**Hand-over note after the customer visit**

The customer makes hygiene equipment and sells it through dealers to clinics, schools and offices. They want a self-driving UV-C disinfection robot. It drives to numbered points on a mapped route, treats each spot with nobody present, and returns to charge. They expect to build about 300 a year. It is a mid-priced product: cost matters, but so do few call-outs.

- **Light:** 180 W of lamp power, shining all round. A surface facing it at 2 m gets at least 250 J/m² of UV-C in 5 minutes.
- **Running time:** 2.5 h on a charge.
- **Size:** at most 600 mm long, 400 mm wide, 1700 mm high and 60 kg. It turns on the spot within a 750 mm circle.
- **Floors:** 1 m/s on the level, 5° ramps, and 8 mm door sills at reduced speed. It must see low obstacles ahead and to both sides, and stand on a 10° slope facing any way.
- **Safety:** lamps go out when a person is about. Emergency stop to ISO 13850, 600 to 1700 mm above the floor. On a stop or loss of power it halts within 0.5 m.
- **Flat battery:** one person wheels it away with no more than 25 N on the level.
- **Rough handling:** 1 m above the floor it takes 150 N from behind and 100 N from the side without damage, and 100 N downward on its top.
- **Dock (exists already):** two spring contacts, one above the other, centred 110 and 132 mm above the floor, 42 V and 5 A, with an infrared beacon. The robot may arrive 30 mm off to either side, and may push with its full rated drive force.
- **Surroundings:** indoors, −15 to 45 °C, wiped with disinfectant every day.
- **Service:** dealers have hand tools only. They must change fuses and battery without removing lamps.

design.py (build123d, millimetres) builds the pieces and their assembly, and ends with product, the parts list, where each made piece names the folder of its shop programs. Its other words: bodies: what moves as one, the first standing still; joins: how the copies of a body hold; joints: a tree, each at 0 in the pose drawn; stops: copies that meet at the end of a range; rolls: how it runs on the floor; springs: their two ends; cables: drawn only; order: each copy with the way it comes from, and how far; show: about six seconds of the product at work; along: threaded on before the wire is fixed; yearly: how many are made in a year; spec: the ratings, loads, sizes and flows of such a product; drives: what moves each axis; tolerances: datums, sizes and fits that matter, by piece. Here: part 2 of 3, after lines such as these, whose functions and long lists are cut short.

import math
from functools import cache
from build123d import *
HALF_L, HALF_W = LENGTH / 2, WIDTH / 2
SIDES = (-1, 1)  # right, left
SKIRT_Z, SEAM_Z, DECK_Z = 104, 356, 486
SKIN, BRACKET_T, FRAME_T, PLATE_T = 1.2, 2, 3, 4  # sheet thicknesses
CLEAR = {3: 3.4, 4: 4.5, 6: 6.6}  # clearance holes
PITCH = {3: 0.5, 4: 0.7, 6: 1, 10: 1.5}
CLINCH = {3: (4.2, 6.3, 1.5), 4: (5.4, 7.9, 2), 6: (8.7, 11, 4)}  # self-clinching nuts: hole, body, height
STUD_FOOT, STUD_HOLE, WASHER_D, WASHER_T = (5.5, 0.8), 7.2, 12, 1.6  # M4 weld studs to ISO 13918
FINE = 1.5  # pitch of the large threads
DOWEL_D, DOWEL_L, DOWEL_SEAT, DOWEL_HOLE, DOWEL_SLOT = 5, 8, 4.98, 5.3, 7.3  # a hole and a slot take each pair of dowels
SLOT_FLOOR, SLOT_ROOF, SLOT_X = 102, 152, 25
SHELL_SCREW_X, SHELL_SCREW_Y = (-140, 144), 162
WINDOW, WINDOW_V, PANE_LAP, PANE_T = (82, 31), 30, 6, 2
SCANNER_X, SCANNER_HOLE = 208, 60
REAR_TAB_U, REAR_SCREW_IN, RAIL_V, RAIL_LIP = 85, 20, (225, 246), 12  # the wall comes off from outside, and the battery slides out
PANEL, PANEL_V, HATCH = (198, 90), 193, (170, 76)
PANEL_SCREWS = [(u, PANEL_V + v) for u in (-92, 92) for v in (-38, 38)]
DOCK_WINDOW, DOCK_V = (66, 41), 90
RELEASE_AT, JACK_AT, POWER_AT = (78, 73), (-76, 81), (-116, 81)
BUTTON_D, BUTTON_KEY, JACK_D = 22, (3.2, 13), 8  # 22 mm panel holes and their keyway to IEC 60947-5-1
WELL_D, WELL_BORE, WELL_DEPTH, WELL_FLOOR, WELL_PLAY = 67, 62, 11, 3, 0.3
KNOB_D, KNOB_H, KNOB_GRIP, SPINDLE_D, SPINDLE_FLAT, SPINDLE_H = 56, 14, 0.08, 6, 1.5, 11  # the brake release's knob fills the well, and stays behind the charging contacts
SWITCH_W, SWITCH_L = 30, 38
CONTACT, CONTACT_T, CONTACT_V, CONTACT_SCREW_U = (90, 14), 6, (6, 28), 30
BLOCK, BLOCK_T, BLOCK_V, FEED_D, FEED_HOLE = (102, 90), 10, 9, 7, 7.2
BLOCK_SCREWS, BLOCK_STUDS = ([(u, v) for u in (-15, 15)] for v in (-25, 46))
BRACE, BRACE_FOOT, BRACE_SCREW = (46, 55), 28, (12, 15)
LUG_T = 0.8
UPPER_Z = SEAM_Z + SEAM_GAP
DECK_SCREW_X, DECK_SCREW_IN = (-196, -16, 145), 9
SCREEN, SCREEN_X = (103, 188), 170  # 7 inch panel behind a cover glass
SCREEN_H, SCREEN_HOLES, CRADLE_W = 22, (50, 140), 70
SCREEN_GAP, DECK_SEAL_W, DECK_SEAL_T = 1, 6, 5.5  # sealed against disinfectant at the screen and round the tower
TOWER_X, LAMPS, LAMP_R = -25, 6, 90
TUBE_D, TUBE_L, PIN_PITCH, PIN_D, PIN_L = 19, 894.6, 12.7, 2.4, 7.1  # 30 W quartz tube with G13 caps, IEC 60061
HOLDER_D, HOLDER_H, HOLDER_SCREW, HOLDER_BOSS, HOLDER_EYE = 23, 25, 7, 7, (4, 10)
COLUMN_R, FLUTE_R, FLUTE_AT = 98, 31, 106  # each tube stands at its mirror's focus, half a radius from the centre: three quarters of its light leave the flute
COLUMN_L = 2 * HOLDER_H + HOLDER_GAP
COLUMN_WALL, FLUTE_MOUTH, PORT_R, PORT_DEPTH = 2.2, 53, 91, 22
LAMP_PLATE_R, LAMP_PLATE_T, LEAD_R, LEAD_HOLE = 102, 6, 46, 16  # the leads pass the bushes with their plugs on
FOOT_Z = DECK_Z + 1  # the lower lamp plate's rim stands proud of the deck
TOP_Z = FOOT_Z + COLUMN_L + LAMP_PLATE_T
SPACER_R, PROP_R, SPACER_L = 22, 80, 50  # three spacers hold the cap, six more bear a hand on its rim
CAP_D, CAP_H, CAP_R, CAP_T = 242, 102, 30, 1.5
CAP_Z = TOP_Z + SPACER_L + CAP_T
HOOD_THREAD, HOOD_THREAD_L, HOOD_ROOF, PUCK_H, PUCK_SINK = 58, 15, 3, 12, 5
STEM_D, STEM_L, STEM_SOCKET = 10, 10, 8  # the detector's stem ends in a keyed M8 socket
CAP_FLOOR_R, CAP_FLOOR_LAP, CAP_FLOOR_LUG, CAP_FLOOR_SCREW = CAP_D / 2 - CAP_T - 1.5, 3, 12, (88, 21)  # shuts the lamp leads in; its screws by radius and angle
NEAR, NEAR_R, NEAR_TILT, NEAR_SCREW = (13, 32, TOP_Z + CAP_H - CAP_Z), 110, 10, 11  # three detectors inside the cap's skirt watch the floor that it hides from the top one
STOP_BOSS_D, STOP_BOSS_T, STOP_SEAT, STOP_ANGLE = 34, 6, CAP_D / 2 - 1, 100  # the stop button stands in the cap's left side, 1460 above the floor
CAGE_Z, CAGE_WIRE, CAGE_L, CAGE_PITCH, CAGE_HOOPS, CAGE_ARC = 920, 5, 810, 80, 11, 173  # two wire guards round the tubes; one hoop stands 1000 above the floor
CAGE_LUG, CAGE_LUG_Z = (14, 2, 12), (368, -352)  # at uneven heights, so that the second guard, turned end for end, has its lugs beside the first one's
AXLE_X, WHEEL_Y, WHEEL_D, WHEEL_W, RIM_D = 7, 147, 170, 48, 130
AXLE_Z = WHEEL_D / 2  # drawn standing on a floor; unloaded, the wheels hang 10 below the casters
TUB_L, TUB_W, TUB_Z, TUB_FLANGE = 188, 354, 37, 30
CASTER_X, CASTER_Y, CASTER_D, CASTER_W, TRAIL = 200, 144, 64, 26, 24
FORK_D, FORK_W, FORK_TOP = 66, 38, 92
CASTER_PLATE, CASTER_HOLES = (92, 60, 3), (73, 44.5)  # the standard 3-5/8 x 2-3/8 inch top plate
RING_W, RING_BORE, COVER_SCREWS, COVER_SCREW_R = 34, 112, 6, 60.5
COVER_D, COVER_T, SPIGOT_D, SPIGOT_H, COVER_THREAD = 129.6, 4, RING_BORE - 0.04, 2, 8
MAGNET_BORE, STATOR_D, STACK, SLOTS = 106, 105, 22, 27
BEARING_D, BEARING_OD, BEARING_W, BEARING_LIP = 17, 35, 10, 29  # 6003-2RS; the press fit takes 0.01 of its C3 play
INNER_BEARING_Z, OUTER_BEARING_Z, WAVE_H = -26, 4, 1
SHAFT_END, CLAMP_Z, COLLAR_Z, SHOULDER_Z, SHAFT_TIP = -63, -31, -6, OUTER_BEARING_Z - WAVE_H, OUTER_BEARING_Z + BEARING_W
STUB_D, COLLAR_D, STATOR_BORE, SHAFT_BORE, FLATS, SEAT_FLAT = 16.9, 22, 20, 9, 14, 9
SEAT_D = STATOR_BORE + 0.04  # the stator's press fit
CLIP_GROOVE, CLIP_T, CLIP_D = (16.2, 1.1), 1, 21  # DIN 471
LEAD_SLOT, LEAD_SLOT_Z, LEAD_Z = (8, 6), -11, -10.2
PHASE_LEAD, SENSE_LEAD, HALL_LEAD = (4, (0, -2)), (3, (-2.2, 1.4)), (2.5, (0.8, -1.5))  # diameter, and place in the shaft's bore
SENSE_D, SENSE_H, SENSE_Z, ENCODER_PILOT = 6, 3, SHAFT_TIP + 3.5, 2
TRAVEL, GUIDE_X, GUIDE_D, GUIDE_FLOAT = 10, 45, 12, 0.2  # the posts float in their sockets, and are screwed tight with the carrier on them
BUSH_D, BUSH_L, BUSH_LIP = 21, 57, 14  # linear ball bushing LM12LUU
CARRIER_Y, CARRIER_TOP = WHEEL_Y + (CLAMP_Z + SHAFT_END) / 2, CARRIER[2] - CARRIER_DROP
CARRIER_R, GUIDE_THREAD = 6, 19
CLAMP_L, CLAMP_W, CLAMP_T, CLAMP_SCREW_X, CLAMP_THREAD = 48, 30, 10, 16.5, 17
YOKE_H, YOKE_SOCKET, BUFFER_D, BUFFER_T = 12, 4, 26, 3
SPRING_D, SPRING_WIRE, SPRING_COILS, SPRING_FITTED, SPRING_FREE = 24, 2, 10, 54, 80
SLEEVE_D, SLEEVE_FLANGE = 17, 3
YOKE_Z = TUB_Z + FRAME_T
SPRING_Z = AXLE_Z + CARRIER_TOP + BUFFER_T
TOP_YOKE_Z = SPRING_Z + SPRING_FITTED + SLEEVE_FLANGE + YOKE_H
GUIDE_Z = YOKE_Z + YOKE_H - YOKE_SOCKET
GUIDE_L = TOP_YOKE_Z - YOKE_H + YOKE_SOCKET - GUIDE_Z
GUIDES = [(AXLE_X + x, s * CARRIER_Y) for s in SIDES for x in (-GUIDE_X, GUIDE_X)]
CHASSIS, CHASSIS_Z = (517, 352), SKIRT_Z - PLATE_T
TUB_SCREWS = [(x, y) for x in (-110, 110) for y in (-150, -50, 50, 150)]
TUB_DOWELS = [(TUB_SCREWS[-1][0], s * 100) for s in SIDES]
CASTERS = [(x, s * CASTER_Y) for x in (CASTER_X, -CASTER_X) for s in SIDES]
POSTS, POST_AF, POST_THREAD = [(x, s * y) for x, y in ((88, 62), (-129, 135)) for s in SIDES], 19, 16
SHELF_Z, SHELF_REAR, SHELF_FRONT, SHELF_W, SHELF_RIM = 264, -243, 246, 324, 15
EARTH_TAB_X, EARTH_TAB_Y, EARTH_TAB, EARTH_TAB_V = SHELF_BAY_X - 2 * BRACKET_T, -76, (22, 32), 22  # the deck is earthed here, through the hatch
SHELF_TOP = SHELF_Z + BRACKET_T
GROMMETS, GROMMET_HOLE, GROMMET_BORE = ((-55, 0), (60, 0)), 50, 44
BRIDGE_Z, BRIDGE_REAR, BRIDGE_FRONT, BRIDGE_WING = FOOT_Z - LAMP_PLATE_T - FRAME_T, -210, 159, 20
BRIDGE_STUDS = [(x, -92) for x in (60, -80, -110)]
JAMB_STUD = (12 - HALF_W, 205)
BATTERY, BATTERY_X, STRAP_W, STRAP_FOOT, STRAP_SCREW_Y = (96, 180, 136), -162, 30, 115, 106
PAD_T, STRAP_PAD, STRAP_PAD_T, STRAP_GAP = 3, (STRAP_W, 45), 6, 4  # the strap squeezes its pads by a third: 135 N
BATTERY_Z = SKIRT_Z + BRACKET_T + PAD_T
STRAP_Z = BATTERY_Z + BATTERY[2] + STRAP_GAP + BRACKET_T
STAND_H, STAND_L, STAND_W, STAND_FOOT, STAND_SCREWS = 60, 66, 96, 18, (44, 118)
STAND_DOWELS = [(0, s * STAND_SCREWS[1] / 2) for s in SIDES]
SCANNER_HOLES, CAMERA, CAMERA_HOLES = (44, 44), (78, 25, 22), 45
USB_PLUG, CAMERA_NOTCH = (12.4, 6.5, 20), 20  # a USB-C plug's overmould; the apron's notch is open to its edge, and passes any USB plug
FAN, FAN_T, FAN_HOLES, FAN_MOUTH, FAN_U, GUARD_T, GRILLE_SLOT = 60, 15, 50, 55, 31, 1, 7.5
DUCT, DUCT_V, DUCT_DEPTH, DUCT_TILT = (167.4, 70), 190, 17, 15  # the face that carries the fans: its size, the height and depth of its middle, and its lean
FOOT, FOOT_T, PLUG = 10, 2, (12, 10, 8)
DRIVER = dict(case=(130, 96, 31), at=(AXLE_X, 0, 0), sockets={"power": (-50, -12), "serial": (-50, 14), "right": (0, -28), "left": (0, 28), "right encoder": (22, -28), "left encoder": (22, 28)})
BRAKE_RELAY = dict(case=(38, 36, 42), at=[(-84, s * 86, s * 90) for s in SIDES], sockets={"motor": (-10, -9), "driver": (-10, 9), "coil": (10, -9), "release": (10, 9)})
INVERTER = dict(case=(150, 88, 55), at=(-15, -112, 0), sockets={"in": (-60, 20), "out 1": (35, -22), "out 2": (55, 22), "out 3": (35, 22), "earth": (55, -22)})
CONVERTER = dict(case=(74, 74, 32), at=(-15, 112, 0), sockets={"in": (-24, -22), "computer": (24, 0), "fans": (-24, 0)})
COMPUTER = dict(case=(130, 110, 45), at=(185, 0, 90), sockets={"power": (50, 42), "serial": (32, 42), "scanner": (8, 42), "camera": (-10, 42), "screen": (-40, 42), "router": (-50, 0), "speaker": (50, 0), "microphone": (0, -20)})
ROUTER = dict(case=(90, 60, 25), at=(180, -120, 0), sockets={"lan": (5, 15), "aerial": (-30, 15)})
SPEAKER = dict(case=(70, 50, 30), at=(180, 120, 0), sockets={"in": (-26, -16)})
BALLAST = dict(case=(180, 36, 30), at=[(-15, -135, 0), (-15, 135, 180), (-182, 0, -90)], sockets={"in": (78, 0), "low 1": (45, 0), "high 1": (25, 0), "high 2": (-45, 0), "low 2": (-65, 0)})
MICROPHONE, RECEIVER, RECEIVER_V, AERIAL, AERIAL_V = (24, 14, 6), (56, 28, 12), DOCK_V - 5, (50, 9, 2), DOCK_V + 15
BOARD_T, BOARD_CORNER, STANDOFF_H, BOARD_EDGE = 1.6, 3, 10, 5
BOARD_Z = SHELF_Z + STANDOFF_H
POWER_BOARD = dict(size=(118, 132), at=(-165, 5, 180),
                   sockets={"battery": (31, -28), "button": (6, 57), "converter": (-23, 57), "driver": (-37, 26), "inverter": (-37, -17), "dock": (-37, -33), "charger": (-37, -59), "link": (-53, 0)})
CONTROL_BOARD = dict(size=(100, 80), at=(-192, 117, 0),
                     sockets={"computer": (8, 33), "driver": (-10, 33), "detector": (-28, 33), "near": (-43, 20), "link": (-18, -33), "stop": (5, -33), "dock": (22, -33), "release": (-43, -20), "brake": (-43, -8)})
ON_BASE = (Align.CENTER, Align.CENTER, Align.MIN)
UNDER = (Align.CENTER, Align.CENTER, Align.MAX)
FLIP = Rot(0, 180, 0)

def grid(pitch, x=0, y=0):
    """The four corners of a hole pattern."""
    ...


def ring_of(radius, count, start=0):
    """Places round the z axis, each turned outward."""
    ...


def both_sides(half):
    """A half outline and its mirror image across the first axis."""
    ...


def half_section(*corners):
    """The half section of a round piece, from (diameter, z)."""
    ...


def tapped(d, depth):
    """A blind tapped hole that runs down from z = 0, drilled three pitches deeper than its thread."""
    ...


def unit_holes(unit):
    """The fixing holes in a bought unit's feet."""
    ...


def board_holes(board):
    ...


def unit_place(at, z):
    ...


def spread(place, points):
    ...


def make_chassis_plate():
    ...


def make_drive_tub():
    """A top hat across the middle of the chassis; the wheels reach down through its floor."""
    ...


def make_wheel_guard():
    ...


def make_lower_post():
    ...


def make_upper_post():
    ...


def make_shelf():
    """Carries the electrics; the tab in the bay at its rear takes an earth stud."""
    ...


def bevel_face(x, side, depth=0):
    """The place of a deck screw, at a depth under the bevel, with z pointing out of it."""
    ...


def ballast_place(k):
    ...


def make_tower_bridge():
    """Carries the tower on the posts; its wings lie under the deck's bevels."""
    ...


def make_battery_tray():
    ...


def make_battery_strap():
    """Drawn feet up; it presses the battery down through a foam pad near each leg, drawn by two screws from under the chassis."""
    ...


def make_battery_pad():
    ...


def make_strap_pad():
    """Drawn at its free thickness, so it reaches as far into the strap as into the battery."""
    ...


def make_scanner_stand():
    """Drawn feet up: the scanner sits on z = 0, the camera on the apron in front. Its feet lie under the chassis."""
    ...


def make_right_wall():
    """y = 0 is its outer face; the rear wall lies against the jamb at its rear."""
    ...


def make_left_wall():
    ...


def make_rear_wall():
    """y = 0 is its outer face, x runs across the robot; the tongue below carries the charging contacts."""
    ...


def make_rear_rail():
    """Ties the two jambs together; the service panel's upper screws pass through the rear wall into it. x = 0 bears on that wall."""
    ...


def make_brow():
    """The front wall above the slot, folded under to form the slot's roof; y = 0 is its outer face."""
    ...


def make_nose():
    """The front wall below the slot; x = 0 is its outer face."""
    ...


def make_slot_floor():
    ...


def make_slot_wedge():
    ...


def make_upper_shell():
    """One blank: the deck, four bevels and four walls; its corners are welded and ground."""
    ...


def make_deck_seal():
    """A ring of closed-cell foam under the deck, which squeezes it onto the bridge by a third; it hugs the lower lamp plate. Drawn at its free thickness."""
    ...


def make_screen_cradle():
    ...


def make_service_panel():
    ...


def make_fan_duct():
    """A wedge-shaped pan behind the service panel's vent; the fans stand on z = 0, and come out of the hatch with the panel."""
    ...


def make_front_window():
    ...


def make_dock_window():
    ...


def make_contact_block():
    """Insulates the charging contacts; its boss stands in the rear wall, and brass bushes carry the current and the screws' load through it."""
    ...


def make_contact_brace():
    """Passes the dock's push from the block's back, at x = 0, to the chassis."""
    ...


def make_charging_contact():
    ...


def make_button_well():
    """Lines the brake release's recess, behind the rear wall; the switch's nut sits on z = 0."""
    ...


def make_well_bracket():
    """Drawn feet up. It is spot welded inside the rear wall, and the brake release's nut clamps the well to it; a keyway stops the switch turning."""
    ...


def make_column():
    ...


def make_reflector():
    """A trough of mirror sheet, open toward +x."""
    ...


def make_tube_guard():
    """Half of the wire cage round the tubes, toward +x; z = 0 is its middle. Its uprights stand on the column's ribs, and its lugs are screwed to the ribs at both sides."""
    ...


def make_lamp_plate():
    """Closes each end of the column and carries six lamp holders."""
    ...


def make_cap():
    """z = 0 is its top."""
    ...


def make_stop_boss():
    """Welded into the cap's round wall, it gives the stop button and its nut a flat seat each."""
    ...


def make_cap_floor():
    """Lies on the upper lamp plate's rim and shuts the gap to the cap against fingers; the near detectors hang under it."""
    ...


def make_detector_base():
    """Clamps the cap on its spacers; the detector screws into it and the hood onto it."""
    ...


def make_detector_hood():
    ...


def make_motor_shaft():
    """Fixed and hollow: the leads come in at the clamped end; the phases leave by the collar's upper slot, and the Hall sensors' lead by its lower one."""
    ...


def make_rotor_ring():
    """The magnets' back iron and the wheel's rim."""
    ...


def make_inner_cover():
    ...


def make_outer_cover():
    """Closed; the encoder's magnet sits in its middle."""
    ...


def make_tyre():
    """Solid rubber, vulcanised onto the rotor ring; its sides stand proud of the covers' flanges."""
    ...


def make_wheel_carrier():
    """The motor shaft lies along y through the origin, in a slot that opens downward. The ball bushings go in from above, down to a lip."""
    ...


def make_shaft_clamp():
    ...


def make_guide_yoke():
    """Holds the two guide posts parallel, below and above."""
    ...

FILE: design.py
@cache
def make_guide_post():
    """A length of hard-chromed shafting, ground to h6."""
    with BuildPart() as post:
        Cylinder(GUIDE_D / 2, GUIDE_L, align=ON_BASE)
        chamfer(post.edges().filter_by(GeomType.CIRCLE), 0.5)
        with Locations(Pos(0, 0, GUIDE_L), FLIP):
            add(tapped(6, GUIDE_THREAD), mode=Mode.SUBTRACT)
    return post.part


@cache
def make_spring_sleeve():
    """The spring's upper seat and guide; its end is the bump stop."""
    end, bore = SLEEVE_FLANGE + SPRING_FITTED - TRAVEL, GUIDE_D + 0.2
    with BuildPart() as sleeve:
        revolve(half_section((bore, 0), (BUFFER_D, 0), (BUFFER_D, SLEEVE_FLANGE), (SLEEVE_D, SLEEVE_FLANGE), (SLEEVE_D, end - 0.5), (SLEEVE_D - 1, end), (bore, end)), Axis.Z)
    return sleeve.part


def tube(outside, bore, length):
    with BuildPart() as ring:
        Cylinder(outside / 2, length, align=ON_BASE)
        Hole(bore / 2)
    return ring.part


@cache
def make_buffer():
    return tube(BUFFER_D, GUIDE_D + 0.5, BUFFER_T)


@cache
def make_spring():
    return tube(SPRING_D, SPRING_D - 2 * SPRING_WIRE, SPRING_FITTED)


# ======== Boards

def bare_board(board):
    with BuildPart() as laminate:
        with BuildSketch():
            RectangleRounded(*board["size"], BOARD_CORNER)
        extrude(amount=BOARD_T)
        with Locations(*board_holes(board)):
            Hole(3.2 / 2)
    return laminate.part


@cache
def make_power_board():
    return bare_board(POWER_BOARD)


@cache
def make_control_board():
    return bare_board(CONTROL_BOARD)


# ======== Bought parts

@cache
def screw(d, length):
    """ISO 7380 button head."""
    head, high, key = {3: (5.7, 1.65, 2), 4: (7.6, 2.2, 2.5), 6: (10.5, 3.3, 4)}[d]
    crown = [(head, 0.15 * high), (0.9 * head, 0.4 * high), (0.5 * head, high)]
    with BuildPart() as part:
        revolve(half_section((0, -length), (0.8 * d, -length), (d, 0.1 * d - length), (d, 0), (head, 0), *crown, (0, high)), Axis.Z)
        with BuildSketch(Plane.XY.offset(high)):
            RegularPolygon(key / 2, 6, major_radius=False)
        extrude(amount=-0.55 * high, mode=Mode.SUBTRACT)
    return part.part


@cache
def clinch_nut(d):
    shank, body, high = CLINCH[d]
    with BuildPart() as nut:
        revolve(half_section((d, -0.9), (shank, -0.9), (shank, 0), (body, 0), (body, high), (d, high)), Axis.Z)
    return nut.part


@cache
def hex_nut(d, flats, high):
    with BuildPart() as nut:
        with BuildSketch():
            RegularPolygon(flats / 2, 6, major_radius=False)
            Circle(d / 2, mode=Mode.SUBTRACT)
        extrude(amount=high)
    return nut.part


@cache
def make_stud():
    with BuildPart() as stud:
        Cylinder(6 / 2, 30, align=UNDER)
    return stud.part


@cache
def weld_stud(length):
    with BuildPart() as stud:
        Cylinder(4 / 2, length, align=ON_BASE)
        Cylinder(STUD_FOOT[0] / 2, STUD_FOOT[1], align=ON_BASE)
    return stud.part


@cache
def make_stud_nut():
    with BuildPart() as nut:
        add(hex_nut(4, 7, 3.2))
        revolve(half_section((4, 3.2), (6.6, 3.2), (6.6, 4.5), (5.6, 5), (4, 5)), Axis.Z)
    return nut.part


@cache
def make_cap_spacer():
    with BuildPart() as spacer:
        with BuildSketch():
            RegularPolygon(8 / 2, 6, major_radius=False)
        extrude(amount=SPACER_L)
        Cylinder(4 / 2, LAMP_PLATE_T, align=UNDER)
        with Locations((0, 0, SPACER_L)):
            Hole(4 / 2, 10)
    return spacer.part


@cache
def make_ring_terminal():
    with BuildPart() as lug:
        with BuildSketch():
            Circle(4.5)
            Rectangle(14, 4, align=(Align.MIN, Align.CENTER))
            Circle(4.3 / 2, mode=Mode.SUBTRACT)
        extrude(amount=LUG_T)
        with Locations((11, 0, 0)):
            Box(6, 4, 4, align=ON_BASE)
    return lug.part


@cache
def make_grommet():
    lip, t = GROMMET_HOLE + 6, BRACKET_T
    with BuildPart() as grommet:
        revolve(half_section((GROMMET_BORE, -2), (GROMMET_HOLE + 2, -2), (GROMMET_HOLE + 2, 0), (GROMMET_HOLE, 0), (GROMMET_HOLE, t), (lip, t), (lip, t + 2), (GROMMET_BORE, t + 2)), Axis.Z)
    return grommet.part


@cache
def make_lead_bush():
    d, t = LEAD_HOLE - 0.1, LAMP_PLATE_T
    with BuildPart() as bush:
        revolve(half_section((d - 2, -1.5), (d - 0.4, -1.5), (d + 0.9, 0), (d, 0), (d, t), (d + 2, t), (d + 2, t + 1.2), (d - 2, t + 1.2)), Axis.Z)
    return bush.part


@cache
def make_lead_seal():
    """Sits in the motor shaft's slot, in the shaft's coordinates."""
    with BuildPart() as seal:
        with BuildSketch(Plane.XZ.offset(3.5 - COLLAR_D / 2)):
            with Locations((0, LEAD_SLOT_Z)):
                SlotOverall(LEAD_SLOT[0] - 0.1, LEAD_SLOT[1] - 0.1, rotation=90)
            with Locations((0, LEAD_Z - 0.2)):
                Circle(2.3, mode=Mode.SUBTRACT)
        extrude(amount=-4)
    return seal.part


@cache
def make_lead_plug():
    """Shuts the motor shaft's bore, and grips both leads where they flex."""
    with BuildPart() as plug:
        Cylinder(SHAFT_BORE / 2 - 0.05, 8, align=ON_BASE)
        Cylinder(FLATS / 2 - 1, 1, align=UNDER)
        for d, at in (PHASE_LEAD, SENSE_LEAD):
            with Locations(at):
                Hole(d / 2 + 0.05)
    return plug.part


@cache
def make_stator():
    """Laminations on a spider with a D bore, and the winding's heads."""
    with BuildPart() as stator:
        with BuildSketch():
            Circle(STATOR_D / 2)
            Circle(30, mode=Mode.SUBTRACT)
            with Locations(*ring_of(STATOR_D / 2, SLOTS)):
                Rectangle(5, 2.5, mode=Mode.SUBTRACT)
        extrude(amount=STACK / 2, both=True)
        revolve(half_section(*both_sides([(66, STACK / 2), (70, STACK / 2 + 3), (94, STACK / 2 + 3), (98, STACK / 2)])), Axis.Z)
        with Locations((0, 0, COLLAR_Z)):
            Cylinder(31, 5, align=ON_BASE)
            Cylinder(14, SHOULDER_Z - COLLAR_Z, align=ON_BASE)
        with BuildSketch():
            Circle(STATOR_BORE / 2)
            with Locations((0, SEAT_FLAT)):
                Rectangle(SEAT_D, 4, align=(Align.CENTER, Align.MIN), mode=Mode.SUBTRACT)
        extrude(amount=STACK, both=True, mode=Mode.SUBTRACT)
    return stator.part


@cache
def make_encoder():
    """Its pilot centres it in the shaft's bore. The Hall sensors' lead plugs in there, and goes on with the encoder's own."""
    with BuildPart() as encoder:
        Cylinder(SHAFT_BORE / 2 - 0.05, ENCODER_PILOT, align=UNDER)
        Cylinder(8, 1.5, align=ON_BASE)
        Box(5, 5, 2.5, align=ON_BASE)
    return encoder.part


@cache
def make_circlip():
    with BuildPart() as clip:
        with BuildSketch():
            Circle(CLIP_D / 2)
            Circle(CLIP_GROOVE[0] / 2, mode=Mode.SUBTRACT)
            Rectangle(CLIP_D, 2, align=(Align.MIN, Align.CENTER), mode=Mode.SUBTRACT)
        extrude(amount=CLIP_T)
    return clip.part


@cache
def make_encoder_magnet():
    with BuildPart() as magnet:
        Cylinder(SENSE_D / 2, SENSE_H, align=ON_BASE)
        chamfer(magnet.edges().filter_by(GeomType.CIRCLE), 0.2)
    return magnet.part


@cache
def make_ball_bushing():
    """Greased, with a wiper at each end; its balls aren't drawn"""
    with BuildPart() as bushing:
        Cylinder(BUSH_D / 2, BUSH_L, align=UNDER)
        Hole(GUIDE_D / 2 + 0.04)
        chamfer(bushing.edges().filter_by(GeomType.CIRCLE), 0.5)
    return bushing.part


@cache
def make_screen_seal():
    """The bead between the screen's glass and the deck."""
    with BuildPart() as bead:
        with BuildSketch():
            RectangleRounded(SCREEN[0] + 2 * SCREEN_GAP, SCREEN[1] + 2 * SCREEN_GAP, 2 + SCREEN_GAP)
            RectangleRounded(*SCREEN, 2, mode=Mode.SUBTRACT)
        extrude(amount=-2)
    return bead.part


@cache
def make_dowel():
    with BuildPart() as dowel:
        Cylinder(DOWEL_D / 2, DOWEL_L, align=ON_BASE)
        chamfer(dowel.edges().filter_by(GeomType.CIRCLE), 0.5)
    return dowel.part


@cache
def make_caster_plate():
    """With the upper race of the swivel; z = 0 is its top."""
    with BuildPart() as plate:
        with BuildSketch():
            RectangleRounded(*CASTER_PLATE[:2], 6)
        extrude(amount=-CASTER_PLATE[2])
        Cylinder(24, CHASSIS_Z - FORK_TOP, align=UNDER)
        with Locations(*grid(CASTER_HOLES)):
            Hole(CLEAR[6] / 2 + 0.4)
    return plate.part


@cache
def make_caster_fork():
    """A pressed skirt with two flat legs and the axle bolt; z = 0 is the floor, and the wheel trails toward -x."""
    tail, toe, t = -TRAIL - 8, CASTER_D / 2 - 9, 2.5
    with BuildPart() as fork:
        for wall, mode in ((0, Mode.ADD), (t, Mode.SUBTRACT)):
            with BuildSketch(Plane.XY.offset(toe)):
                Circle(FORK_D / 2 - wall)
                Rectangle(wall - tail, FORK_W - 2 * wall, align=(Align.MAX, Align.CENTER))
            extrude(amount=FORK_TOP - toe - wall, mode=mode)
        with BuildSketch(Plane.XZ) as side:
            Polygon((tail - 1, FORK_TOP), (tail - 1, toe), (-TRAIL + 8, toe), (FORK_D / 2 - 12, FORK_TOP - 24), (FORK_D / 2, FORK_TOP - 10), (FORK_D / 2 + 1, FORK_TOP), align=None)
            fillet(side.vertices().group_by(Axis.Y)[0], 9)
        extrude(amount=FORK_D, both=True, mode=Mode.INTERSECT)
        with BuildSketch(Plane.XZ.offset(FORK_W / 2), Plane.XZ.offset(-FORK_W / 2 - 4)):
            with Locations((-TRAIL, CASTER_D / 2)):
                RegularPolygon(6, 6)
        extrude(amount=4)
        with Locations(Location((-TRAIL, 0, CASTER_D / 2), (90, 0, 0))):
            Cylinder(4, FORK_W)
    return fork.part


@cache
def make_caster_wheel():
    with BuildPart() as wheel:
        Cylinder(CASTER_D / 2, CASTER_W)
        fillet(wheel.edges().filter_by(GeomType.CIRCLE), 10)
        Cylinder(9, FORK_W - 5.4)
        Hole(4.05)
    return wheel.part


@cache
def make_lamp():
    with BuildPart() as lamp:
        Cylinder(TUBE_D / 2, TUBE_L, align=ON_BASE)
        with Locations((0, 0, TUBE_L / 2)), Locations(*[(0, s * PIN_PITCH / 2) for s in SIDES]):
            Cylinder(PIN_D / 2, TUBE_L + 2 * PIN_L)
    return lamp.part


@cache
def make_lamp_holder():
    """G13: the pins slide in by the slot toward +x, and after a quarter turn snap between the humps of the contact springs."""
    with BuildPart() as holder:
        Cylinder(HOLDER_D / 2, HOLDER_H, align=ON_BASE)
        with BuildSketch(Plane.XY.offset(HOLDER_H)):
            Circle((PIN_PITCH + PIN_D) / 2 + 0.1)
            Circle((PIN_PITCH - PIN_D) / 2 - 0.1, mode=Mode.SUBTRACT)
            with Locations((3, 0)):
                Rectangle(HOLDER_D - 4, PIN_D + 0.4)
            with Locations(*[p for start in (90 - 17, 90 + 17) for p in ring_of((PIN_PITCH + PIN_D) / 2 + 0.5, 2, start)]):
                Circle(0.9, mode=Mode.SUBTRACT)
        extrude(amount=-PIN_L - 1, mode=Mode.SUBTRACT)
        with Locations(*[(0, s * HOLDER_SCREW) for s in SIDES]):
            Hole(3 / 2, 8)
        with Locations(Plane.YZ.offset(HOLDER_D / 2) * Pos(0, HOLDER_EYE[1])):
            Hole(HOLDER_EYE[0] / 2, 4)  # the eye of its sunk cover screw
        Cylinder(HOLDER_BOSS / 2 - 0.2, LAMP_PLATE_T, align=UNDER)  # locates it, and takes the leads through the plate
    return holder.part


def cased(unit, fins=0):
    """A bought unit: a case on a foot plate, with keyed sockets on top."""
    length, width, height = unit["case"]
    with BuildPart() as box:
        Box(length, width, height, align=ON_BASE)
        fillet(box.edges().filter_by(Axis.X).group_by(Axis.Z)[-1], 3)
        Box(length + 2 * FOOT, width, FOOT_T, align=ON_BASE)
        with Locations(*unit_holes(unit)):
            Hole(CLEAR[4] / 2 + 0.2)
        if fins:
            with Locations(*[(0, s * width / 2, 8 + 5 * k) for s in SIDES for k in range(fins)]):
                Box(length, 6, 2.5, mode=Mode.SUBTRACT)
        with Locations((0, 0, height)), Locations(*unit["sockets"].values()):
            Box(*PLUG, align=ON_BASE)
            with Locations((0, PLUG[1] / 2)):
                Box(3, 3, PLUG[2], align=ON_BASE)
    return box.part


@cache
def make_battery():
    with BuildPart() as battery:
        Box(*BATTERY, align=ON_BASE)
        fillet(battery.edges(), 3)
        with Locations((BATTERY[0] / 2, 0, BATTERY[2] - 30)):
            Box(24, 22, 10)
    return battery.part


@cache
def make_scanner():
    """Its base lies under the slot's floor, its optics in the slot."""
    base = SLOT_FLOOR - STAND_H - 2
    with BuildPart() as scanner:
        with BuildSketch():
            RectangleRounded(60, 60, 5)
        extrude(amount=base)
        revolve(half_section((0, base), (SCANNER_HOLE - 2, base), (SCANNER_HOLE - 2, base + 3), (42, base + 5), (42, base + 45), (38, base + 47), (0, base + 47)), Axis.Z)
        with Locations((-30, 0, 15)):
            Box(16, 12, 12)
        with Locations(*grid(SCANNER_HOLES)):
            Hole(3 / 2, 8)
    return scanner.part


@cache
def make_camera():
    """With its lead's plug in its back."""
    with BuildPart() as camera:
        with BuildSketch():
            RectangleRounded(*CAMERA[:2], 8)
        extrude(amount=CAMERA[2] - 2)
        with Locations((0, 0, CAMERA[2] - 2)), GridLocations(25, 0, 3, 1):
            Hole(5, 1)
        with Locations(*[(s * CAMERA_HOLES / 2, 0) for s in SIDES]):
            Hole(3 / 2, 8)
        Box(*USB_PLUG, align=UNDER)
    return camera.part


@cache
def make_screen():
    with BuildPart() as screen:
        Box(SCREEN[0] - 6, SCREEN[1] - 10, SCREEN_H - 2, align=ON_BASE)
        with BuildSketch(Plane.XY.offset(SCREEN_H)):
            RectangleRounded(*SCREEN, 2)
        extrude(amount=-2)
        with Locations((0, -30)):
            Box(*PLUG, align=UNDER)
        with Locations(*grid(SCREEN_HOLES)):
            Hole(3 / 2, 8)
    return screen.part


@cache
def make_fan():
    with BuildPart() as fan:
        with BuildSketch():
            RectangleRounded(FAN, FAN, 4)
            Circle(FAN / 2 - 2, mode=Mode.SUBTRACT)
            Circle(12)
            with Locations(*ring_of(20, 7)):
                Rectangle(21, 1.5, rotation=20)
        extrude(amount=FAN_T)
        with Locations(*grid((FAN_HOLES, FAN_HOLES))):
            Hole(CLEAR[4] / 2)
    return fan.part


@cache
def make_fan_guard():
    with BuildPart() as guard:
        with BuildSketch():
            RectangleRounded(FAN, FAN, 4)
            for u in range(-20, 21, 10):
                with Locations((u, 0)):
                    SlotOverall(round(2 * math.sqrt((FAN / 2 - 2) ** 2 - u ** 2)) - 4, GRILLE_SLOT, rotation=90, mode=Mode.SUBTRACT)
        extrude(amount=GUARD_T)
        with Locations(*grid((FAN_HOLES, FAN_HOLES))):
            Hole(CLEAR[4] / 2)
    return guard.part


@cache
def make_stop_button():
    """It latches after 4 mm under 15 N, a third of what would tip the robot from there, and is twisted free."""
    with BuildPart() as button:
        revolve(half_section((0, -26), (BUTTON_D - 2, -26), (BUTTON_D - 2, -14), (BUTTON_D, -14), (BUTTON_D, 0), (29, 0), (29, 7), (20, 7), (20, 11), (32, 11), (32, 17), (28, 19), (0, 19.5)), Axis.Z)
    return button.part


@cache
def make_release_switch():
    """Its keyed neck passes bracket and well; z = 0 is the well's floor."""
    seat = -WELL_FLOOR - SKIN
    with BuildPart() as switch:
        with Locations((0, 0, seat)):
            Box(SWITCH_W, SWITCH_W, SWITCH_L, align=UNDER)
            Cylinder(BUTTON_D / 2, 5 - seat, align=ON_BASE)
            Box(BUTTON_KEY[0] - 0.3, BUTTON_KEY[1] - 0.3, SKIN - 0.2, align=(Align.CENTER, Align.MIN, Align.MIN))
        extrude(spindle_section(), SPINDLE_H)
    return switch.part


def spindle_section(grip=0):
    with BuildSketch() as section:
        Circle((SPINDLE_D - grip) / 2)
        with Locations((SPINDLE_FLAT - grip / 2, 0)):
            Rectangle(SPINDLE_D, SPINDLE_D, align=(Align.MIN, Align.CENTER), mode=Mode.SUBTRACT)
    return section.sketch


@cache
def make_release_knob():
    """A skirt that hides the switch's nut, and a bar to turn it by."""
    with BuildPart() as knob:
        revolve(half_section((0, 6), (31, 6), (31, 1), (KNOB_D, 1), (KNOB_D, 7), (KNOB_D - 2, 8), (0, 8)), Axis.Z)
        with BuildSketch(Plane.XY.offset(8)):
            SlotOverall(KNOB_D - 4, 11, rotation=90)
        extrude(amount=KNOB_H - 8)
        extrude(spindle_section(KNOB_GRIP), SPINDLE_H, mode=Mode.SUBTRACT)
    return knob.part


@cache
def make_power_button():
    with BuildPart() as button:
        revolve(half_section((0, -28), (BUTTON_D - 2, -28), (BUTTON_D - 2, -14), (BUTTON_D, -14), (BUTTON_D, 0), (25, 0), (25, 1), (23, 2), (17, 2), (17, 1), (16, 1), (16, 2), (0, 2)), Axis.Z)
    return button.part


@cache
def make_charge_socket():
    with BuildPart() as socket:
        revolve(half_section((0, -13), (6.5, -13), (6.5, -8), (JACK_D, -8), (JACK_D, 0), (10, 0), (10, 2), (5.6, 2), (5.6, -7), (2, -7), (2, 1), (0, 1)), Axis.Z)
    return socket.part


def sensor_socket():
    with BuildPart() as keyed:
        Cylinder(8 / 2, STEM_SOCKET, align=ON_BASE)
        with Locations((8 / 2, 0)):
            Box(2, 2, STEM_SOCKET, align=ON_BASE, mode=Mode.SUBTRACT)
    return keyed.part


@cache
def make_detector():
    with BuildPart() as detector:
        revolve(half_section((0, -STEM_L), (STEM_D, -STEM_L), (STEM_D, 0), (32, 0), (32, 20), (24, 26), (0, 26)), Axis.Z)
        with Locations(Pos(0, 0, -STEM_L) * FLIP):
            add(sensor_socket())
    return detector.part


@cache
def make_near_detector():
    """Hangs from z = 0 down to the cap's edge; its face leans outward, toward +x."""
    depth, width, height = NEAR
    with BuildPart() as detector:
        with BuildSketch(Plane.XZ):
            Polygon((depth / 2, 0), (-depth / 2, 0), (-depth / 2, -height), (depth / 2, depth * math.tan(math.radians(NEAR_TILT)) - height), align=None)
        extrude(amount=width / 2, both=True)
        fillet(detector.edges().filter_by(Axis.Z), 2)
        with Locations(*[(0, s * NEAR_SCREW) for s in SIDES]):
            Hole(3 / 2, 8)
        add(sensor_socket())
    return detector.part


@cache
def module(*size):
    """A small potted module with an adhesive face."""
    with BuildPart() as box:
        Box(*size, align=ON_BASE)
        fillet(box.edges().filter_by(Axis.Z), 1.5)
    return box.part


# ======== Places

def rear(u, v, depth=0):
    """On the rear wall, at a depth inside its outer face, with z pointing inward."""
    return Plane.YZ.location * Pos(u, SKIRT_Z + v, depth - HALF_L)


def front(u, z, depth=0):
    """On the front, at a depth inside its outer face, with z pointing inward."""
    return Plane.YZ.location * Pos(u, z, HALF_L - depth) * FLIP


def wheel(side, z=0):
    """On a drive wheel's axis, with z pointing outward and y up."""
    return Plane((AXLE_X, side * (WHEEL_Y + z), AXLE_Z), (-side, 0, 0), (0, side, 0)).location


def caster(x, y):
    """On the floor under a caster's swivel; the wheels trail toward the middle."""
    return Location((x, y, 0), (0, 0, 0 if x > 0 else 180))


def tower(z):
    return Pos(TOWER_X, 0, z)


def level(z, points, turn=Location()):
    return [Pos(x, y, z) * turn for x, y in points]


SHELF_UNITS = (INVERTER, CONVERTER, COMPUTER, ROUTER, SPEAKER)
STAND = Location((SCANNER_X, 0, SKIRT_Z + STAND_H), (180, 0, 0))
APRON = Plane.YZ.location * Pos(0, SKIRT_Z + WINDOW_V, SCANNER_X + STAND_L / 2 + 2 * BRACKET_T)
DUCT_PLACE = rear(0, DUCT_V, DUCT_DEPTH) * Rot(-DUCT_TILT, 0, 0)
FANS = [(s * FAN_U, 0) for s in SIDES]
FAN_NUTS = [(u + s * FAN_HOLES / 2, s * FAN_HOLES / 2) for u, _ in FANS for s in SIDES]  # two across the corners of each
RELEASE = rear(*RELEASE_AT, WELL_DEPTH) * FLIP
STOP = Rot(0, 0, STOP_ANGLE - 90) * Location((0, STOP_SEAT, -CAP_R), (-90, 0, 0))  # on the cap
HOLDERS = [tower(FOOT_Z) * p for p in ring_of(LAMP_R, LAMPS)] + [tower(FOOT_Z + COLUMN_L) * p * Rot(180, 0, 0) for p in ring_of(LAMP_R, LAMPS)]
TERMINALS = [rear(s * CONTACT_SCREW_U, v, SKIN + BLOCK_T) * Rot(0, 0, 90 - 90 * s) for v in CONTACT_V for s in SIDES]
PLATE_EARTH = ring_of(SPACER_R, 1, 150)[0]
SPACERS = ring_of(SPACER_R, 3) + ring_of(PROP_R, LAMPS, 30)
NEARS, CAP_FLOOR_SCREWS = ring_of(NEAR_R, 3, 30), ring_of(CAP_FLOOR_SCREW[0], 3, CAP_FLOOR_SCREW[1])
CAGE_TURNS = (Location(), FLIP)  # front and rear guard
CAGE_SCREWS = [Location((0, s * COLUMN_R, z), (-90 * s, 0, 0)) for s in SIDES for z in CAGE_LUG_Z]  # on a guard, with z pointing outward
EARTH_STUDS = [*level(BRIDGE_Z, BRIDGE_STUDS, FLIP), Location((EARTH_TAB_X, EARTH_TAB_Y, SHELF_Z + EARTH_TAB_V), (0, -90, 0)),
               Location((EARTH_TAB_X, EARTH_TAB_Y, DECK_Z - SKIN), (0, 0, 90)) * FLIP, rear(*JAMB_STUD, 2 * SKIN)]
EARTHS = [p * Pos(0, 0, STUD_FOOT[1]) for p in EARTH_STUDS] + [tower(TOP_Z) * PLATE_EARTH]
# Each stud that takes a washer and a nut, and the thickness that these clamp.
STUDS = [*[(p, STUD_FOOT[1] + LUG_T) for p in EARTH_STUDS], *[(rear(u, v, SKIN), BLOCK_T + FRAME_T) for u, v in BLOCK_STUDS]]
BRACE_X = SKIN + BLOCK_T - HALF_L
BRACE_SCREWS = [(BRACE_X + BRACE_SCREW[1], s * BRACE_SCREW[0]) for s in SIDES]
UNIT_SCREWS = [p for unit in SHELF_UNITS for p in spread(unit_place(unit["at"], 0), unit_holes(unit))]
DRIVER_SCREWS = spread(unit_place(DRIVER["at"], 0), unit_holes(DRIVER)) + [p for at in BRAKE_RELAY["at"] for p in spread(unit_place(at, 0), unit_holes(BRAKE_RELAY))]
DOWELS = [(AXLE_X + x, y) for x, y in TUB_DOWELS] + [(SCANNER_X + x, y) for x, y in STAND_DOWELS]
BALLAST_SCREWS = [p for k in range(3) for p in spread(ballast_place(k), unit_holes(BALLAST))]
CASTER_SCREWS = [p for c in CASTERS for p in grid(CASTER_HOLES, *c)]
CHASSIS_NUTS = CASTER_SCREWS + [(AXLE_X + x, y) for x, y in TUB_SCREWS]
STRAP_SCREWS = [(BATTERY_X, s * STRAP_SCREW_Y) for s in SIDES]
BOARD_SCREWS = [p for board in (POWER_BOARD, CONTROL_BOARD) for p in spread(unit_place(board["at"], 0), board_holes(board))]
SHELL_SCREWS = [(x, s * SHELL_SCREW_Y) for s in SIDES for x in SHELL_SCREW_X] + [(REAR_SCREW_IN - HALF_L, s * REAR_TAB_U) for s in SIDES]

if __name__ == "__main__":
    driver, inverter, converter, computer = (cased(*u) for u in ((DRIVER, 4), (INVERTER, 9), (CONVERTER, 4), (COMPUTER, 7)))
    router, speaker, ballast, relay = (cased(u) for u in (ROUTER, SPEAKER, BALLAST, BRAKE_RELAY))
    inner_ring, outer_ring = tube(22.8, BEARING_D, BEARING_W), tube(BEARING_OD, 22.9, BEARING_W)
    magnets, wave = tube(RING_BORE - 0.1, MAGNET_BORE, RING_W - 2 * SPIGOT_H - 0.4), tube(22, BEARING_D + 0.3, WAVE_H)
    standoff, washer, spring_washer, feed = tube(CLINCH[3][0], 3, STANDOFF_H), tube(WASHER_D, 4.3, WASHER_T), tube(9, 4.3, 0.5), tube(FEED_D, 4.3, BLOCK_T)
    assembly = Compound(children=[
        Pos(0, 0, CHASSIS_Z) * make_chassis_plate(),  # Chassis plate-1
        *[p * clinch_nut(6) for p in level(SKIRT_Z, CHASSIS_NUTS)],  # Chassis nut
        *[p * make_dowel() for p in level(SKIRT_Z - DOWEL_L, DOWELS)],  # Dowel
        Pos(AXLE_X, 0, TUB_Z) * make_drive_tub(),  # Drive tub-1
        *[Plane((AXLE_X, s * (TUB_W / 2 - FRAME_T), TUB_Z), (-s, 0, 0), (0, s, 0)).location * make_wheel_guard() for s in SIDES],  # Wheel guard
        *[Pos(AXLE_X, 0) * p * screw(6, 12) for p in level(CHASSIS_Z - FRAME_T, TUB_SCREWS, FLIP)],  # Locked tub screw
        *[wheel(s) * make_motor_shaft() for s in SIDES],  # Motor shaft
        *[wheel(s) * Rot(0, 0, turn) * make_lead_seal() for s in SIDES for turn in (0, 180)],  # Lead seal
        *[wheel(s, SHAFT_END) * make_lead_plug() for s in SIDES],  # Lead plug
        *[wheel(s) * make_stator() for s in SIDES],  # Motor stator
        *[wheel(s, 0.2 + SPIGOT_H - RING_W / 2) * magnets for s in SIDES],  # Motor rotor
        *[wheel(s) * make_rotor_ring() for s in SIDES],  # Rotor ring
        *[wheel(s) * make_tyre() for s in SIDES],  # Tyre
        *[wheel(s, -RING_W / 2) * FLIP * make_inner_cover() for s in SIDES],  # Inner cover
        *[wheel(s, RING_W / 2) * make_outer_cover() for s in SIDES],  # Outer cover
        *[wheel(s) * end * Pos(0, 0, RING_W / 2 + COVER_T) * p * screw(4, 10) for s in SIDES for end in (Location(), FLIP) for p in ring_of(COVER_SCREW_R, COVER_SCREWS)],  # Locked cover screw
        *[wheel(s, z) * inner_ring for s in SIDES for z in (INNER_BEARING_Z, OUTER_BEARING_Z)],  # Bearing inner ring
        *[wheel(s, z) * outer_ring for s in SIDES for z in (INNER_BEARING_Z, OUTER_BEARING_Z)],  # Bearing outer ring
        *[wheel(s, SHOULDER_Z) * wave for s in SIDES],  # Wave washer
        *[wheel(s, INNER_BEARING_Z - CLIP_T) * make_circlip() for s in SIDES],  # Circlip
        *[wheel(s, SHAFT_TIP) * make_encoder() for s in SIDES],  # Encoder
        *[wheel(s, SENSE_Z) * make_encoder_magnet() for s in SIDES],  # Encoder magnet
        *[Pos(AXLE_X, s * CARRIER_Y, AXLE_Z) * make_wheel_carrier() for s in SIDES],  # Wheel carrier
        *[Pos(AXLE_X, s * CARRIER_Y, AXLE_Z - FLATS / 2) * make_shaft_clamp() for s in SIDES],  # Shaft clamp
        *[Pos(AXLE_X + k * CLAMP_SCREW_X, s * CARRIER_Y, AXLE_Z - FLATS / 2 - CLAMP_T) * FLIP * screw(6, 25) for s in SIDES for k in SIDES],  # Clamp screw
        *[p * make_ball_bushing() for p in level(AXLE_Z + CARRIER_TOP, GUIDES)],  # Guide bush
        *[Pos(AXLE_X, s * CARRIER_Y, z) * turn * make_guide_yoke() for z, turn in ((YOKE_Z, Location()), (TOP_YOKE_Z, FLIP)) for s in SIDES],  # Guide yoke
        *[p * make_guide_post() for p in level(GUIDE_Z, GUIDES)],  # Guide post
        *[p * screw(6, 25) for p in level(TUB_Z, GUIDES, FLIP) + level(TOP_YOKE_Z, GUIDES)],  # Guide screw
        *[p * make_buffer() for p in level(YOKE_Z + YOKE_H, GUIDES) + level(SPRING_Z - BUFFER_T, GUIDES)],  # Buffer
        *[p * make_spring() for p in level(SPRING_Z, GUIDES)],  # Spring
        *[p * make_spring_sleeve() for p in level(TOP_YOKE_Z - YOKE_H, GUIDES, FLIP)],  # Spring sleeve
        *[p * make_caster_plate() for p in level(CHASSIS_Z, CASTERS)],  # Caster plate
        *[caster(*c) * make_caster_fork() for c in CASTERS],  # Caster fork
        *[caster(*c) * Location((-TRAIL, 0, CASTER_D / 2), (90, 0, 0)) * make_caster_wheel() for c in CASTERS],  # Caster wheel
        *[p * screw(6, 12) for p in level(CHASSIS_Z - CASTER_PLATE[2], CASTER_SCREWS, FLIP)],  # Locked caster screw

        *[p * make_lower_post() for p in level(SKIRT_Z, POSTS)],  # Lower post
        *[p * make_upper_post() for p in level(SHELF_TOP, POSTS)],  # Upper post
        *[p * make_stud() for p in level(SHELF_Z + BRACKET_T / 2 + 15, POSTS)],  # Post stud
        *[p * screw(6, 16) for p in level(CHASSIS_Z, POSTS, FLIP) + level(BRIDGE_Z + FRAME_T, POSTS)],  # Locked post screw
        Pos(BATTERY_X, 0, SKIRT_Z) * make_battery_tray(),  # Battery tray-1
        Pos(BATTERY_X, 0, BATTERY_Z - PAD_T) * make_battery_pad(),  # Battery pad-1
        Pos(BATTERY_X, 0, BATTERY_Z) * make_battery(),  # Battery-1
        Pos(BATTERY_X, 0, STRAP_Z) * FLIP * make_battery_strap(),  # Battery strap-1
        *[Pos(BATTERY_X, s * ((BATTERY[1] - STRAP_PAD[1]) / 2 - 3), STRAP_Z - BRACKET_T - (STRAP_GAP + STRAP_PAD_T) / 2) * make_strap_pad() for s in SIDES],  # Strap pad
        *[p * clinch_nut(6) for p in level(SKIRT_Z + 2 * BRACKET_T, STRAP_SCREWS)],  # Strap nut
        *[p * screw(6, 12) for p in level(CHASSIS_Z, STRAP_SCREWS, FLIP)],  # Locked strap screw
        unit_place(DRIVER["at"], SKIRT_Z) * driver,  # Motor driver-1
        *[unit_place(at, SKIRT_Z) * relay for at in BRAKE_RELAY["at"]],  # Brake relay
        *[Pos(0, 0, SKIRT_Z + FOOT_T) * p * screw(4, 6) for p in DRIVER_SCREWS],  # Locked driver screw
        STAND * make_scanner_stand(),  # Scanner stand-1
        *[p * screw(4, 6) for p in level(CHASSIS_Z - BRACKET_T, grid(STAND_SCREWS, SCANNER_X), FLIP)],  # Locked stand screw
        Pos(SCANNER_X, 0, SKIRT_Z + STAND_H) * make_scanner(),  # Laser scanner-1
        *[p * screw(3, 6) for p in spread(STAND * Pos(0, 0, BRACKET_T), grid(SCANNER_HOLES))],  # Scanner screw
        APRON * make_camera(),  # Depth camera-1
        *[APRON * Pos(s * CAMERA_HOLES / 2, 0, -BRACKET_T) * FLIP * screw(3, 6) for s in SIDES],  # Camera screw
        Pos(0, -HALF_W, SKIRT_Z) * make_right_wall(),  # Right wall-1
        Pos(0, HALF_W, SKIRT_Z) * make_left_wall(),  # Left wall-1
        Location((-HALF_L, 0, SKIRT_Z), (0, 0, -90)) * make_rear_wall(),  # Rear wall-1
        Pos(SKIN - HALF_L, 0, SKIRT_Z) * make_rear_rail(),  # Rear rail-1
        Location((HALF_L, 0, SKIRT_Z), (0, 0, 90)) * make_brow(),  # Brow-1
        Pos(HALF_L, 0, SKIRT_Z) * make_nose(),  # Nose-1
        Pos(0, 0, SKIRT_Z + SLOT_FLOOR - SKIN) * make_slot_floor(),  # Slot floor-1
        Pos(0, 0, SKIRT_Z + SLOT_FLOOR) * make_slot_wedge(),  # Slot wedge-1
        *[p * clinch_nut(4) for p in level(SKIRT_Z + SKIN, SHELL_SCREWS)],  # Shell nut
        *[p * screw(4, 8) for p in level(CHASSIS_Z, SHELL_SCREWS, FLIP)],  # Shell screw
        front(0, SKIRT_Z + WINDOW_V, SKIN) * make_front_window(),  # Front window-1
        rear(0, DOCK_V, SKIN) * make_dock_window(),  # Dock window-1
        rear(0, RECEIVER_V, SKIN + PANE_T) * module(*RECEIVER),  # Dock receiver-1
        rear(0, AERIAL_V, SKIN + PANE_T) * module(*AERIAL),  # Aerial-1
        rear(0, PANEL_V) * FLIP * make_service_panel(),  # Service panel-1
        *[rear(u, v, 2 * SKIN if v > PANEL_V else SKIN) * clinch_nut(3) for u, v in PANEL_SCREWS],  # Panel nut
        *[rear(u, v, -SKIN) * FLIP * screw(3, 6) for u, v in PANEL_SCREWS],  # Locked panel screw
        rear(0, 0, SKIN) * FLIP * make_contact_block(),  # Contact block-1
        *[rear(u, v) * FLIP * screw(4, 10) for u, v in BLOCK_SCREWS],  # Block screw
        Pos(BRACE_X, 0, SKIRT_Z) * make_contact_brace(),  # Contact brace-1
        *[p * clinch_nut(4) for p in level(SKIRT_Z + FRAME_T, BRACE_SCREWS)],  # Brace nut
        *[p * screw(4, 10) for p in level(CHASSIS_Z, BRACE_SCREWS, FLIP)],  # Brace screw
        *[rear(0, v, SKIN) * FLIP * make_charging_contact() for v in CONTACT_V],  # Charging contact
        *[p * FLIP * feed for p in TERMINALS],  # Contact bush
        *[p * make_ring_terminal() for p in TERMINALS + EARTHS],  # Ring terminal
        *[p * Pos(0, 0, LUG_T) * spring_washer for p in TERMINALS + EARTHS[-1:]],  # Spring washer
        *[p * Pos(0, 0, LUG_T + 0.5) * screw(4, 16) for p in TERMINALS],  # Contact screw
        *[p * weld_stud(10) for p, grip in STUDS[:-2]],  # Weld stud
        *[p * weld_stud(20) for p, grip in STUDS[-2:]],  # Block stud
        *[p * Pos(0, 0, grip) * washer for p, grip in STUDS],  # Stud washer
        *[p * Pos(0, 0, grip + WASHER_T) * make_stud_nut() for p, grip in STUDS],  # Stud nut
        RELEASE * make_button_well(),  # Button well-1
        RELEASE * Pos(0, 0, -WELL_FLOOR - SKIN) * make_well_bracket(),  # Well bracket-1
        RELEASE * make_release_switch(),  # Brake release switch-1
        RELEASE * make_release_knob(),  # Release knob-1
        rear(*POWER_AT) * FLIP * make_power_button(),  # Power button-1
        *[p * hex_nut(BUTTON_D, 25, 4) for p in (RELEASE, rear(*POWER_AT, SKIN), tower(CAP_Z) * STOP * Pos(0, 0, -STOP_BOSS_T) * FLIP)],  # Button nut
        rear(*JACK_AT) * FLIP * make_charge_socket(),  # Charge socket-1
        rear(*JACK_AT, SKIN) * hex_nut(JACK_D, 13, 4),  # Socket nut-1
        Pos(0, 0, SHELF_Z) * make_shelf(),  # Shelf-1
        *[Pos(0, 0, SHELF_Z) * p * FLIP * clinch_nut(4) for p in UNIT_SCREWS],  # Shelf nut
        *[p * make_grommet() for p in level(SHELF_Z, GROMMETS)],  # Grommet
        *[Pos(0, 0, SHELF_Z) * p * standoff for p in BOARD_SCREWS],  # Standoff
        unit_place(POWER_BOARD["at"], BOARD_Z) * make_power_board(),  # Power board-1
        unit_place(CONTROL_BOARD["at"], BOARD_Z) * make_control_board(),  # Control board-1
        *[Pos(0, 0, BOARD_Z + BOARD_T) * p * screw(3, 6) for p in BOARD_SCREWS],  # Board screw
        unit_place(INVERTER["at"], SHELF_TOP) * inverter,  # Inverter-1
        unit_place(CONVERTER["at"], SHELF_TOP) * converter,  # Converter-1
        unit_place(COMPUTER["at"], SHELF_TOP) * computer,  # Navigation computer-1
        unit_place(ROUTER["at"], SHELF_TOP) * router,  # Router-1
        unit_place(SPEAKER["at"], SHELF_TOP) * speaker,  # Speaker-1
        *[Pos(0, 0, SHELF_TOP + FOOT_T) * p * screw(4, 6) for p in UNIT_SCREWS],  # Locked unit screw
        DUCT_PLACE * make_fan_duct(),  # Fan duct-1
        *[DUCT_PLACE * p * clinch_nut(4) for p in level(-SKIN, FAN_NUTS, FLIP)],  # Fan nut
        *[DUCT_PLACE * p * make_fan() for p in level(0, FANS)],  # Fan
        *[DUCT_PLACE * p * make_fan_guard() for p in level(FAN_T, FANS)],  # Fan guard
        *[DUCT_PLACE * p * screw(4, 20) for p in level(FAN_T + GUARD_T, FAN_NUTS)],  # Fan screw
        Pos(0, 0, BRIDGE_Z) * make_tower_bridge(),  # Tower bridge-1
        *[ballast_place(k) * ballast for k in range(3)],  # Ballast
        *[p * Pos(0, 0, -FRAME_T) * FLIP * clinch_nut(4) for p in BALLAST_SCREWS],  # Ballast nut
        *[p * Pos(0, 0, FOOT_T) * screw(4, 8) for p in BALLAST_SCREWS],  # Locked ballast screw
        *[bevel_face(x, s, SKIN + FRAME_T) * FLIP * clinch_nut(6) for s in SIDES for x in DECK_SCREW_X],  # Deck nut
        EARTHS[-1] * Pos(0, 0, LUG_T + 0.5) * screw(4, 6),  # Locked earth screw-1
        tower(FOOT_Z) * make_column(),  # Column-1
        *[tower(FOOT_Z + 0.5) * p * make_reflector() for p in ring_of(FLUTE_AT, LAMPS)],  # Reflector
        *[tower(z - LAMP_PLATE_T) * make_lamp_plate() for z in (FOOT_Z, TOP_Z)],  # Lamp plate
        *[tower(z - LAMP_PLATE_T) * p * make_lead_bush() for z in (FOOT_Z, TOP_Z) for p in (Location(), *ring_of(LEAD_R, LAMPS))],  # Lead bush
        *[end * p * screw(6, 25) for end in (tower(BRIDGE_Z) * FLIP, tower(TOP_Z)) for p in ring_of(PORT_R, LAMPS, 30)],  # Column screw
        *[p * make_lamp_holder() for p in HOLDERS],  # Lamp holder
        *[p * Pos(0, s * HOLDER_SCREW, -LAMP_PLATE_T) * FLIP * screw(3, 12) for p in HOLDERS for s in SIDES],  # Holder screw
        *[p * Pos(0, 0, HOLDER_H) * make_lamp() for p in HOLDERS[:LAMPS]],  # UV lamp
        *[tower(CAGE_Z) * turn * make_tube_guard() for turn in CAGE_TURNS],  # Tube guard
        *[tower(CAGE_Z) * turn * p * Pos(0, 0, CAGE_LUG[1]) * screw(4, 8) for turn in CAGE_TURNS for p in CAGE_SCREWS],  # Locked guard screw
        tower(DECK_Z - SKIN - DECK_SEAL_T) * make_deck_seal(),  # Deck seal-1
        Pos(0, 0, UPPER_Z) * make_upper_shell(),  # Upper shell-1
        *[bevel_face(x, s) * screw(6, 8) for s in SIDES for x in DECK_SCREW_X],  # Locked deck screw
        Pos(SCREEN_X, 0, DECK_Z - SCREEN_H - SKIN) * make_screen_cradle(),  # Screen cradle-1
        Pos(SCREEN_X, 0, DECK_Z - SCREEN_H) * make_screen(),  # Touch screen-1
        Pos(SCREEN_X, 0, DECK_Z) * make_screen_seal(),  # Screen seal-1
        *[p * screw(3, 6) for p in level(DECK_Z - SCREEN_H - SKIN, grid(SCREEN_HOLES, SCREEN_X), FLIP)],  # Screen screw
        front(0, UPPER_Z + MICROPHONE[1] / 2, SKIN) * module(*MICROPHONE),  # Microphone-1
        *[tower(TOP_Z) * p * make_cap_spacer() for p in SPACERS],  # Cap spacer
        tower(TOP_Z) * make_cap_floor(),  # Cap floor-1
        *[tower(TOP_Z + BRACKET_T) * p * screw(4, 8) for p in CAP_FLOOR_SCREWS],  # Locked floor screw
        *[tower(TOP_Z) * p * make_near_detector() for p in NEARS],  # Near person detector
        *[tower(TOP_Z + BRACKET_T) * p * Pos(0, s * NEAR_SCREW) * screw(3, 6) for p in NEARS for s in SIDES],  # Detector screw
        tower(CAP_Z) * make_cap(),  # Cap-1
        tower(CAP_Z) * STOP * FLIP * make_stop_boss(),  # Stop boss-1
        tower(CAP_Z) * STOP * make_stop_button(),  # Emergency stop button-1
        tower(CAP_Z) * make_detector_base(),  # Detector base-1
        *[tower(CAP_Z + PUCK_H - PUCK_SINK) * p * screw(4, 16) for p in ring_of(SPACER_R, 3)],  # Cap screw
        tower(CAP_Z + PUCK_H) * make_detector(),  # Person detector-1
        tower(CAP_Z) * make_detector_hood(),  # Detector hood-1
    ])


# ======== Product

WHITE, BLACK, ZINC = "#f4f4f6 paint", "#2c2d2f paint", "zinc steel"
DC01, S235, AL6061, AL5052, POM = "steel DC01", "mild steel S235", "aluminium 6061-T6", "aluminium 5052-H32", "acetal (POM)"


def thread(d, start, end, male=False, at=(0, 0), pitch=None):
    return {"male": male, "d": d, "pitch": pitch or PITCH.get(d, FINE), "from": [*at, start], "to": [*at, end]}


def made(material, finish, *names, **more):
    return {name: {"folder": name.lower().replace(" ", "_"), "material": material, "finish": finish, **more} for name in names}


def standard(size, *names, **more):
    return {name: {"bought": size, **more} for name in names}


def unit(name, bought, finish, grams, material="ABS", **more):
    return {name: {"bought": bought, "finish": finish, "material": material, "grams": grams, **more}}


CASTER_NAME = "swivel caster 64 x 26, 100 high, plate 92 x 60, double ball race, polyurethane tread, 50 kg"
MOTOR_NAME = "frameless outer-rotor brushless motor 105 x 22, 36 V 200 W, 5 N m rated, with Hall sensors and thermistor"
# "Locked" screws are bought with a patch of thread lock; studs, clamp screws and guide screws get liquid thread lock at assembly.
PIECES = {
    **made(S235, BLACK, "Chassis plate", "Drive tub", "Wheel guard"),
    **made(S235, ZINC, "Tower bridge", "Contact brace"),
    **made(DC01, ZINC, "Shelf", "Battery tray", "Battery strap"),
    **made(DC01, BLACK, "Scanner stand"),
    **made(DC01, WHITE, "Right wall", "Left wall", "Rear wall", "Rear rail", "Well bracket", "Brow", "Nose", "Slot floor", "Slot wedge", "Upper shell", "Screen cradle", "Service panel", "Fan duct"),
    **made(AL6061, "aluminium", "Lower post", "Upper post", "Wheel carrier", "Shaft clamp", "Guide yoke"),
    **made(AL6061, BLACK, "Inner cover", "Outer cover"),
    **made(AL6061, "aluminium", "Detector base", threads=[thread(HOOD_THREAD, 0, PUCK_H, True)]),
    **made("aluminium 6063-T6", WHITE, "Column"),
    **made(AL5052, WHITE, "Lamp plate", "Cap", "Cap floor", "Stop boss"),
    **made("aluminium 1050-H14", "polished aluminium", "Reflector"),
    **made("steel C45", "steel", "Motor shaft"),
    **made("stainless steel", "stainless steel", "Tube guard"),
    **made(S235, "steel", "Rotor ring"),
    **made("hardened shaft steel", "chrome", "Guide post"),
    **made("spring steel", "steel", "Spring"),
    **made("copper", "copper", "Charging contact"),
    **made(POM, "black plastic", "Contact block", "Spring sleeve", "Button well"),
    **made(POM, "#f4f4f6 plastic", "Detector hood", threads=[thread(HOOD_THREAD, 0, HOOD_THREAD_L)]),
    **made("acrylic", "#26262a plastic", "Front window", "Dock window"),
    **made("rubber NR", "#2c2d2f rubber", "Tyre", "Buffer"),
    **made("foam", "black foam", "Battery pad", "Strap pad", "Deck seal"),
    **made("FR4", "green plastic", "Power board", "Control board"),
    **standard("ISO7380 M3x6", "Scanner screw", "Camera screw", "Locked panel screw", "Board screw", "Screen screw", "Detector screw"),
    **standard("ISO7380 M3x12", "Holder screw"),
    **standard("ISO7380 M4x6", "Locked driver screw", "Locked stand screw", "Locked unit screw", "Locked earth screw"),
    **standard("ISO7380 M4x8", "Shell screw", "Locked ballast screw", "Locked floor screw"),
    **standard("ISO7380 M4x8", "Locked guard screw", finish="stainless steel"),
    **standard("ISO7380 M4x10", "Locked cover screw", "Block screw", "Brace screw", finish="blackened steel"),
    **standard("ISO7380 M4x16", "Cap screw", "Contact screw"),
    **standard("ISO7380 M4x20", "Fan screw"),
    **standard("ISO7380 M6x8", "Locked deck screw", finish="blackened steel"),
    **standard("ISO7380 M6x12", "Locked tub screw", "Locked caster screw", "Locked strap screw", finish="blackened steel"),
    **standard("ISO7380 M6x16", "Locked post screw"),
    **standard("ISO7380 M6x25", "Clamp screw", "Guide screw", "Column screw"),
    **standard("ROD M6x30", "Post stud"),
    **standard("ISO2338 5x8", "Dowel"),
    **standard("CLINCH M6", "Chassis nut", "Deck nut", "Strap nut"),
    **standard("CLINCH M4", "Shell nut", "Shelf nut", "Ballast nut", "Brace nut", "Fan nut"),
    **standard("CLINCH M3", "Panel nut"),
    **standard("STANDOFF M3x10", "Standoff"),
    **standard("DIN137 M4", "Spring washer"),
    **standard("ISO10511 M4", "Stud nut"),
    **standard("ISO4035 M8x1", "Socket nut"),
    **standard("JACK 5.5x2.1", "Charge socket"),
    **standard("BEARING 6003", "Bearing inner ring", "Bearing outer ring"),
    **unit("Motor stator", MOTOR_NAME, "copper", 1050, "electrical steel M270-35A"),
    **unit("Motor rotor", MOTOR_NAME, "nickel", 220, "steel"),
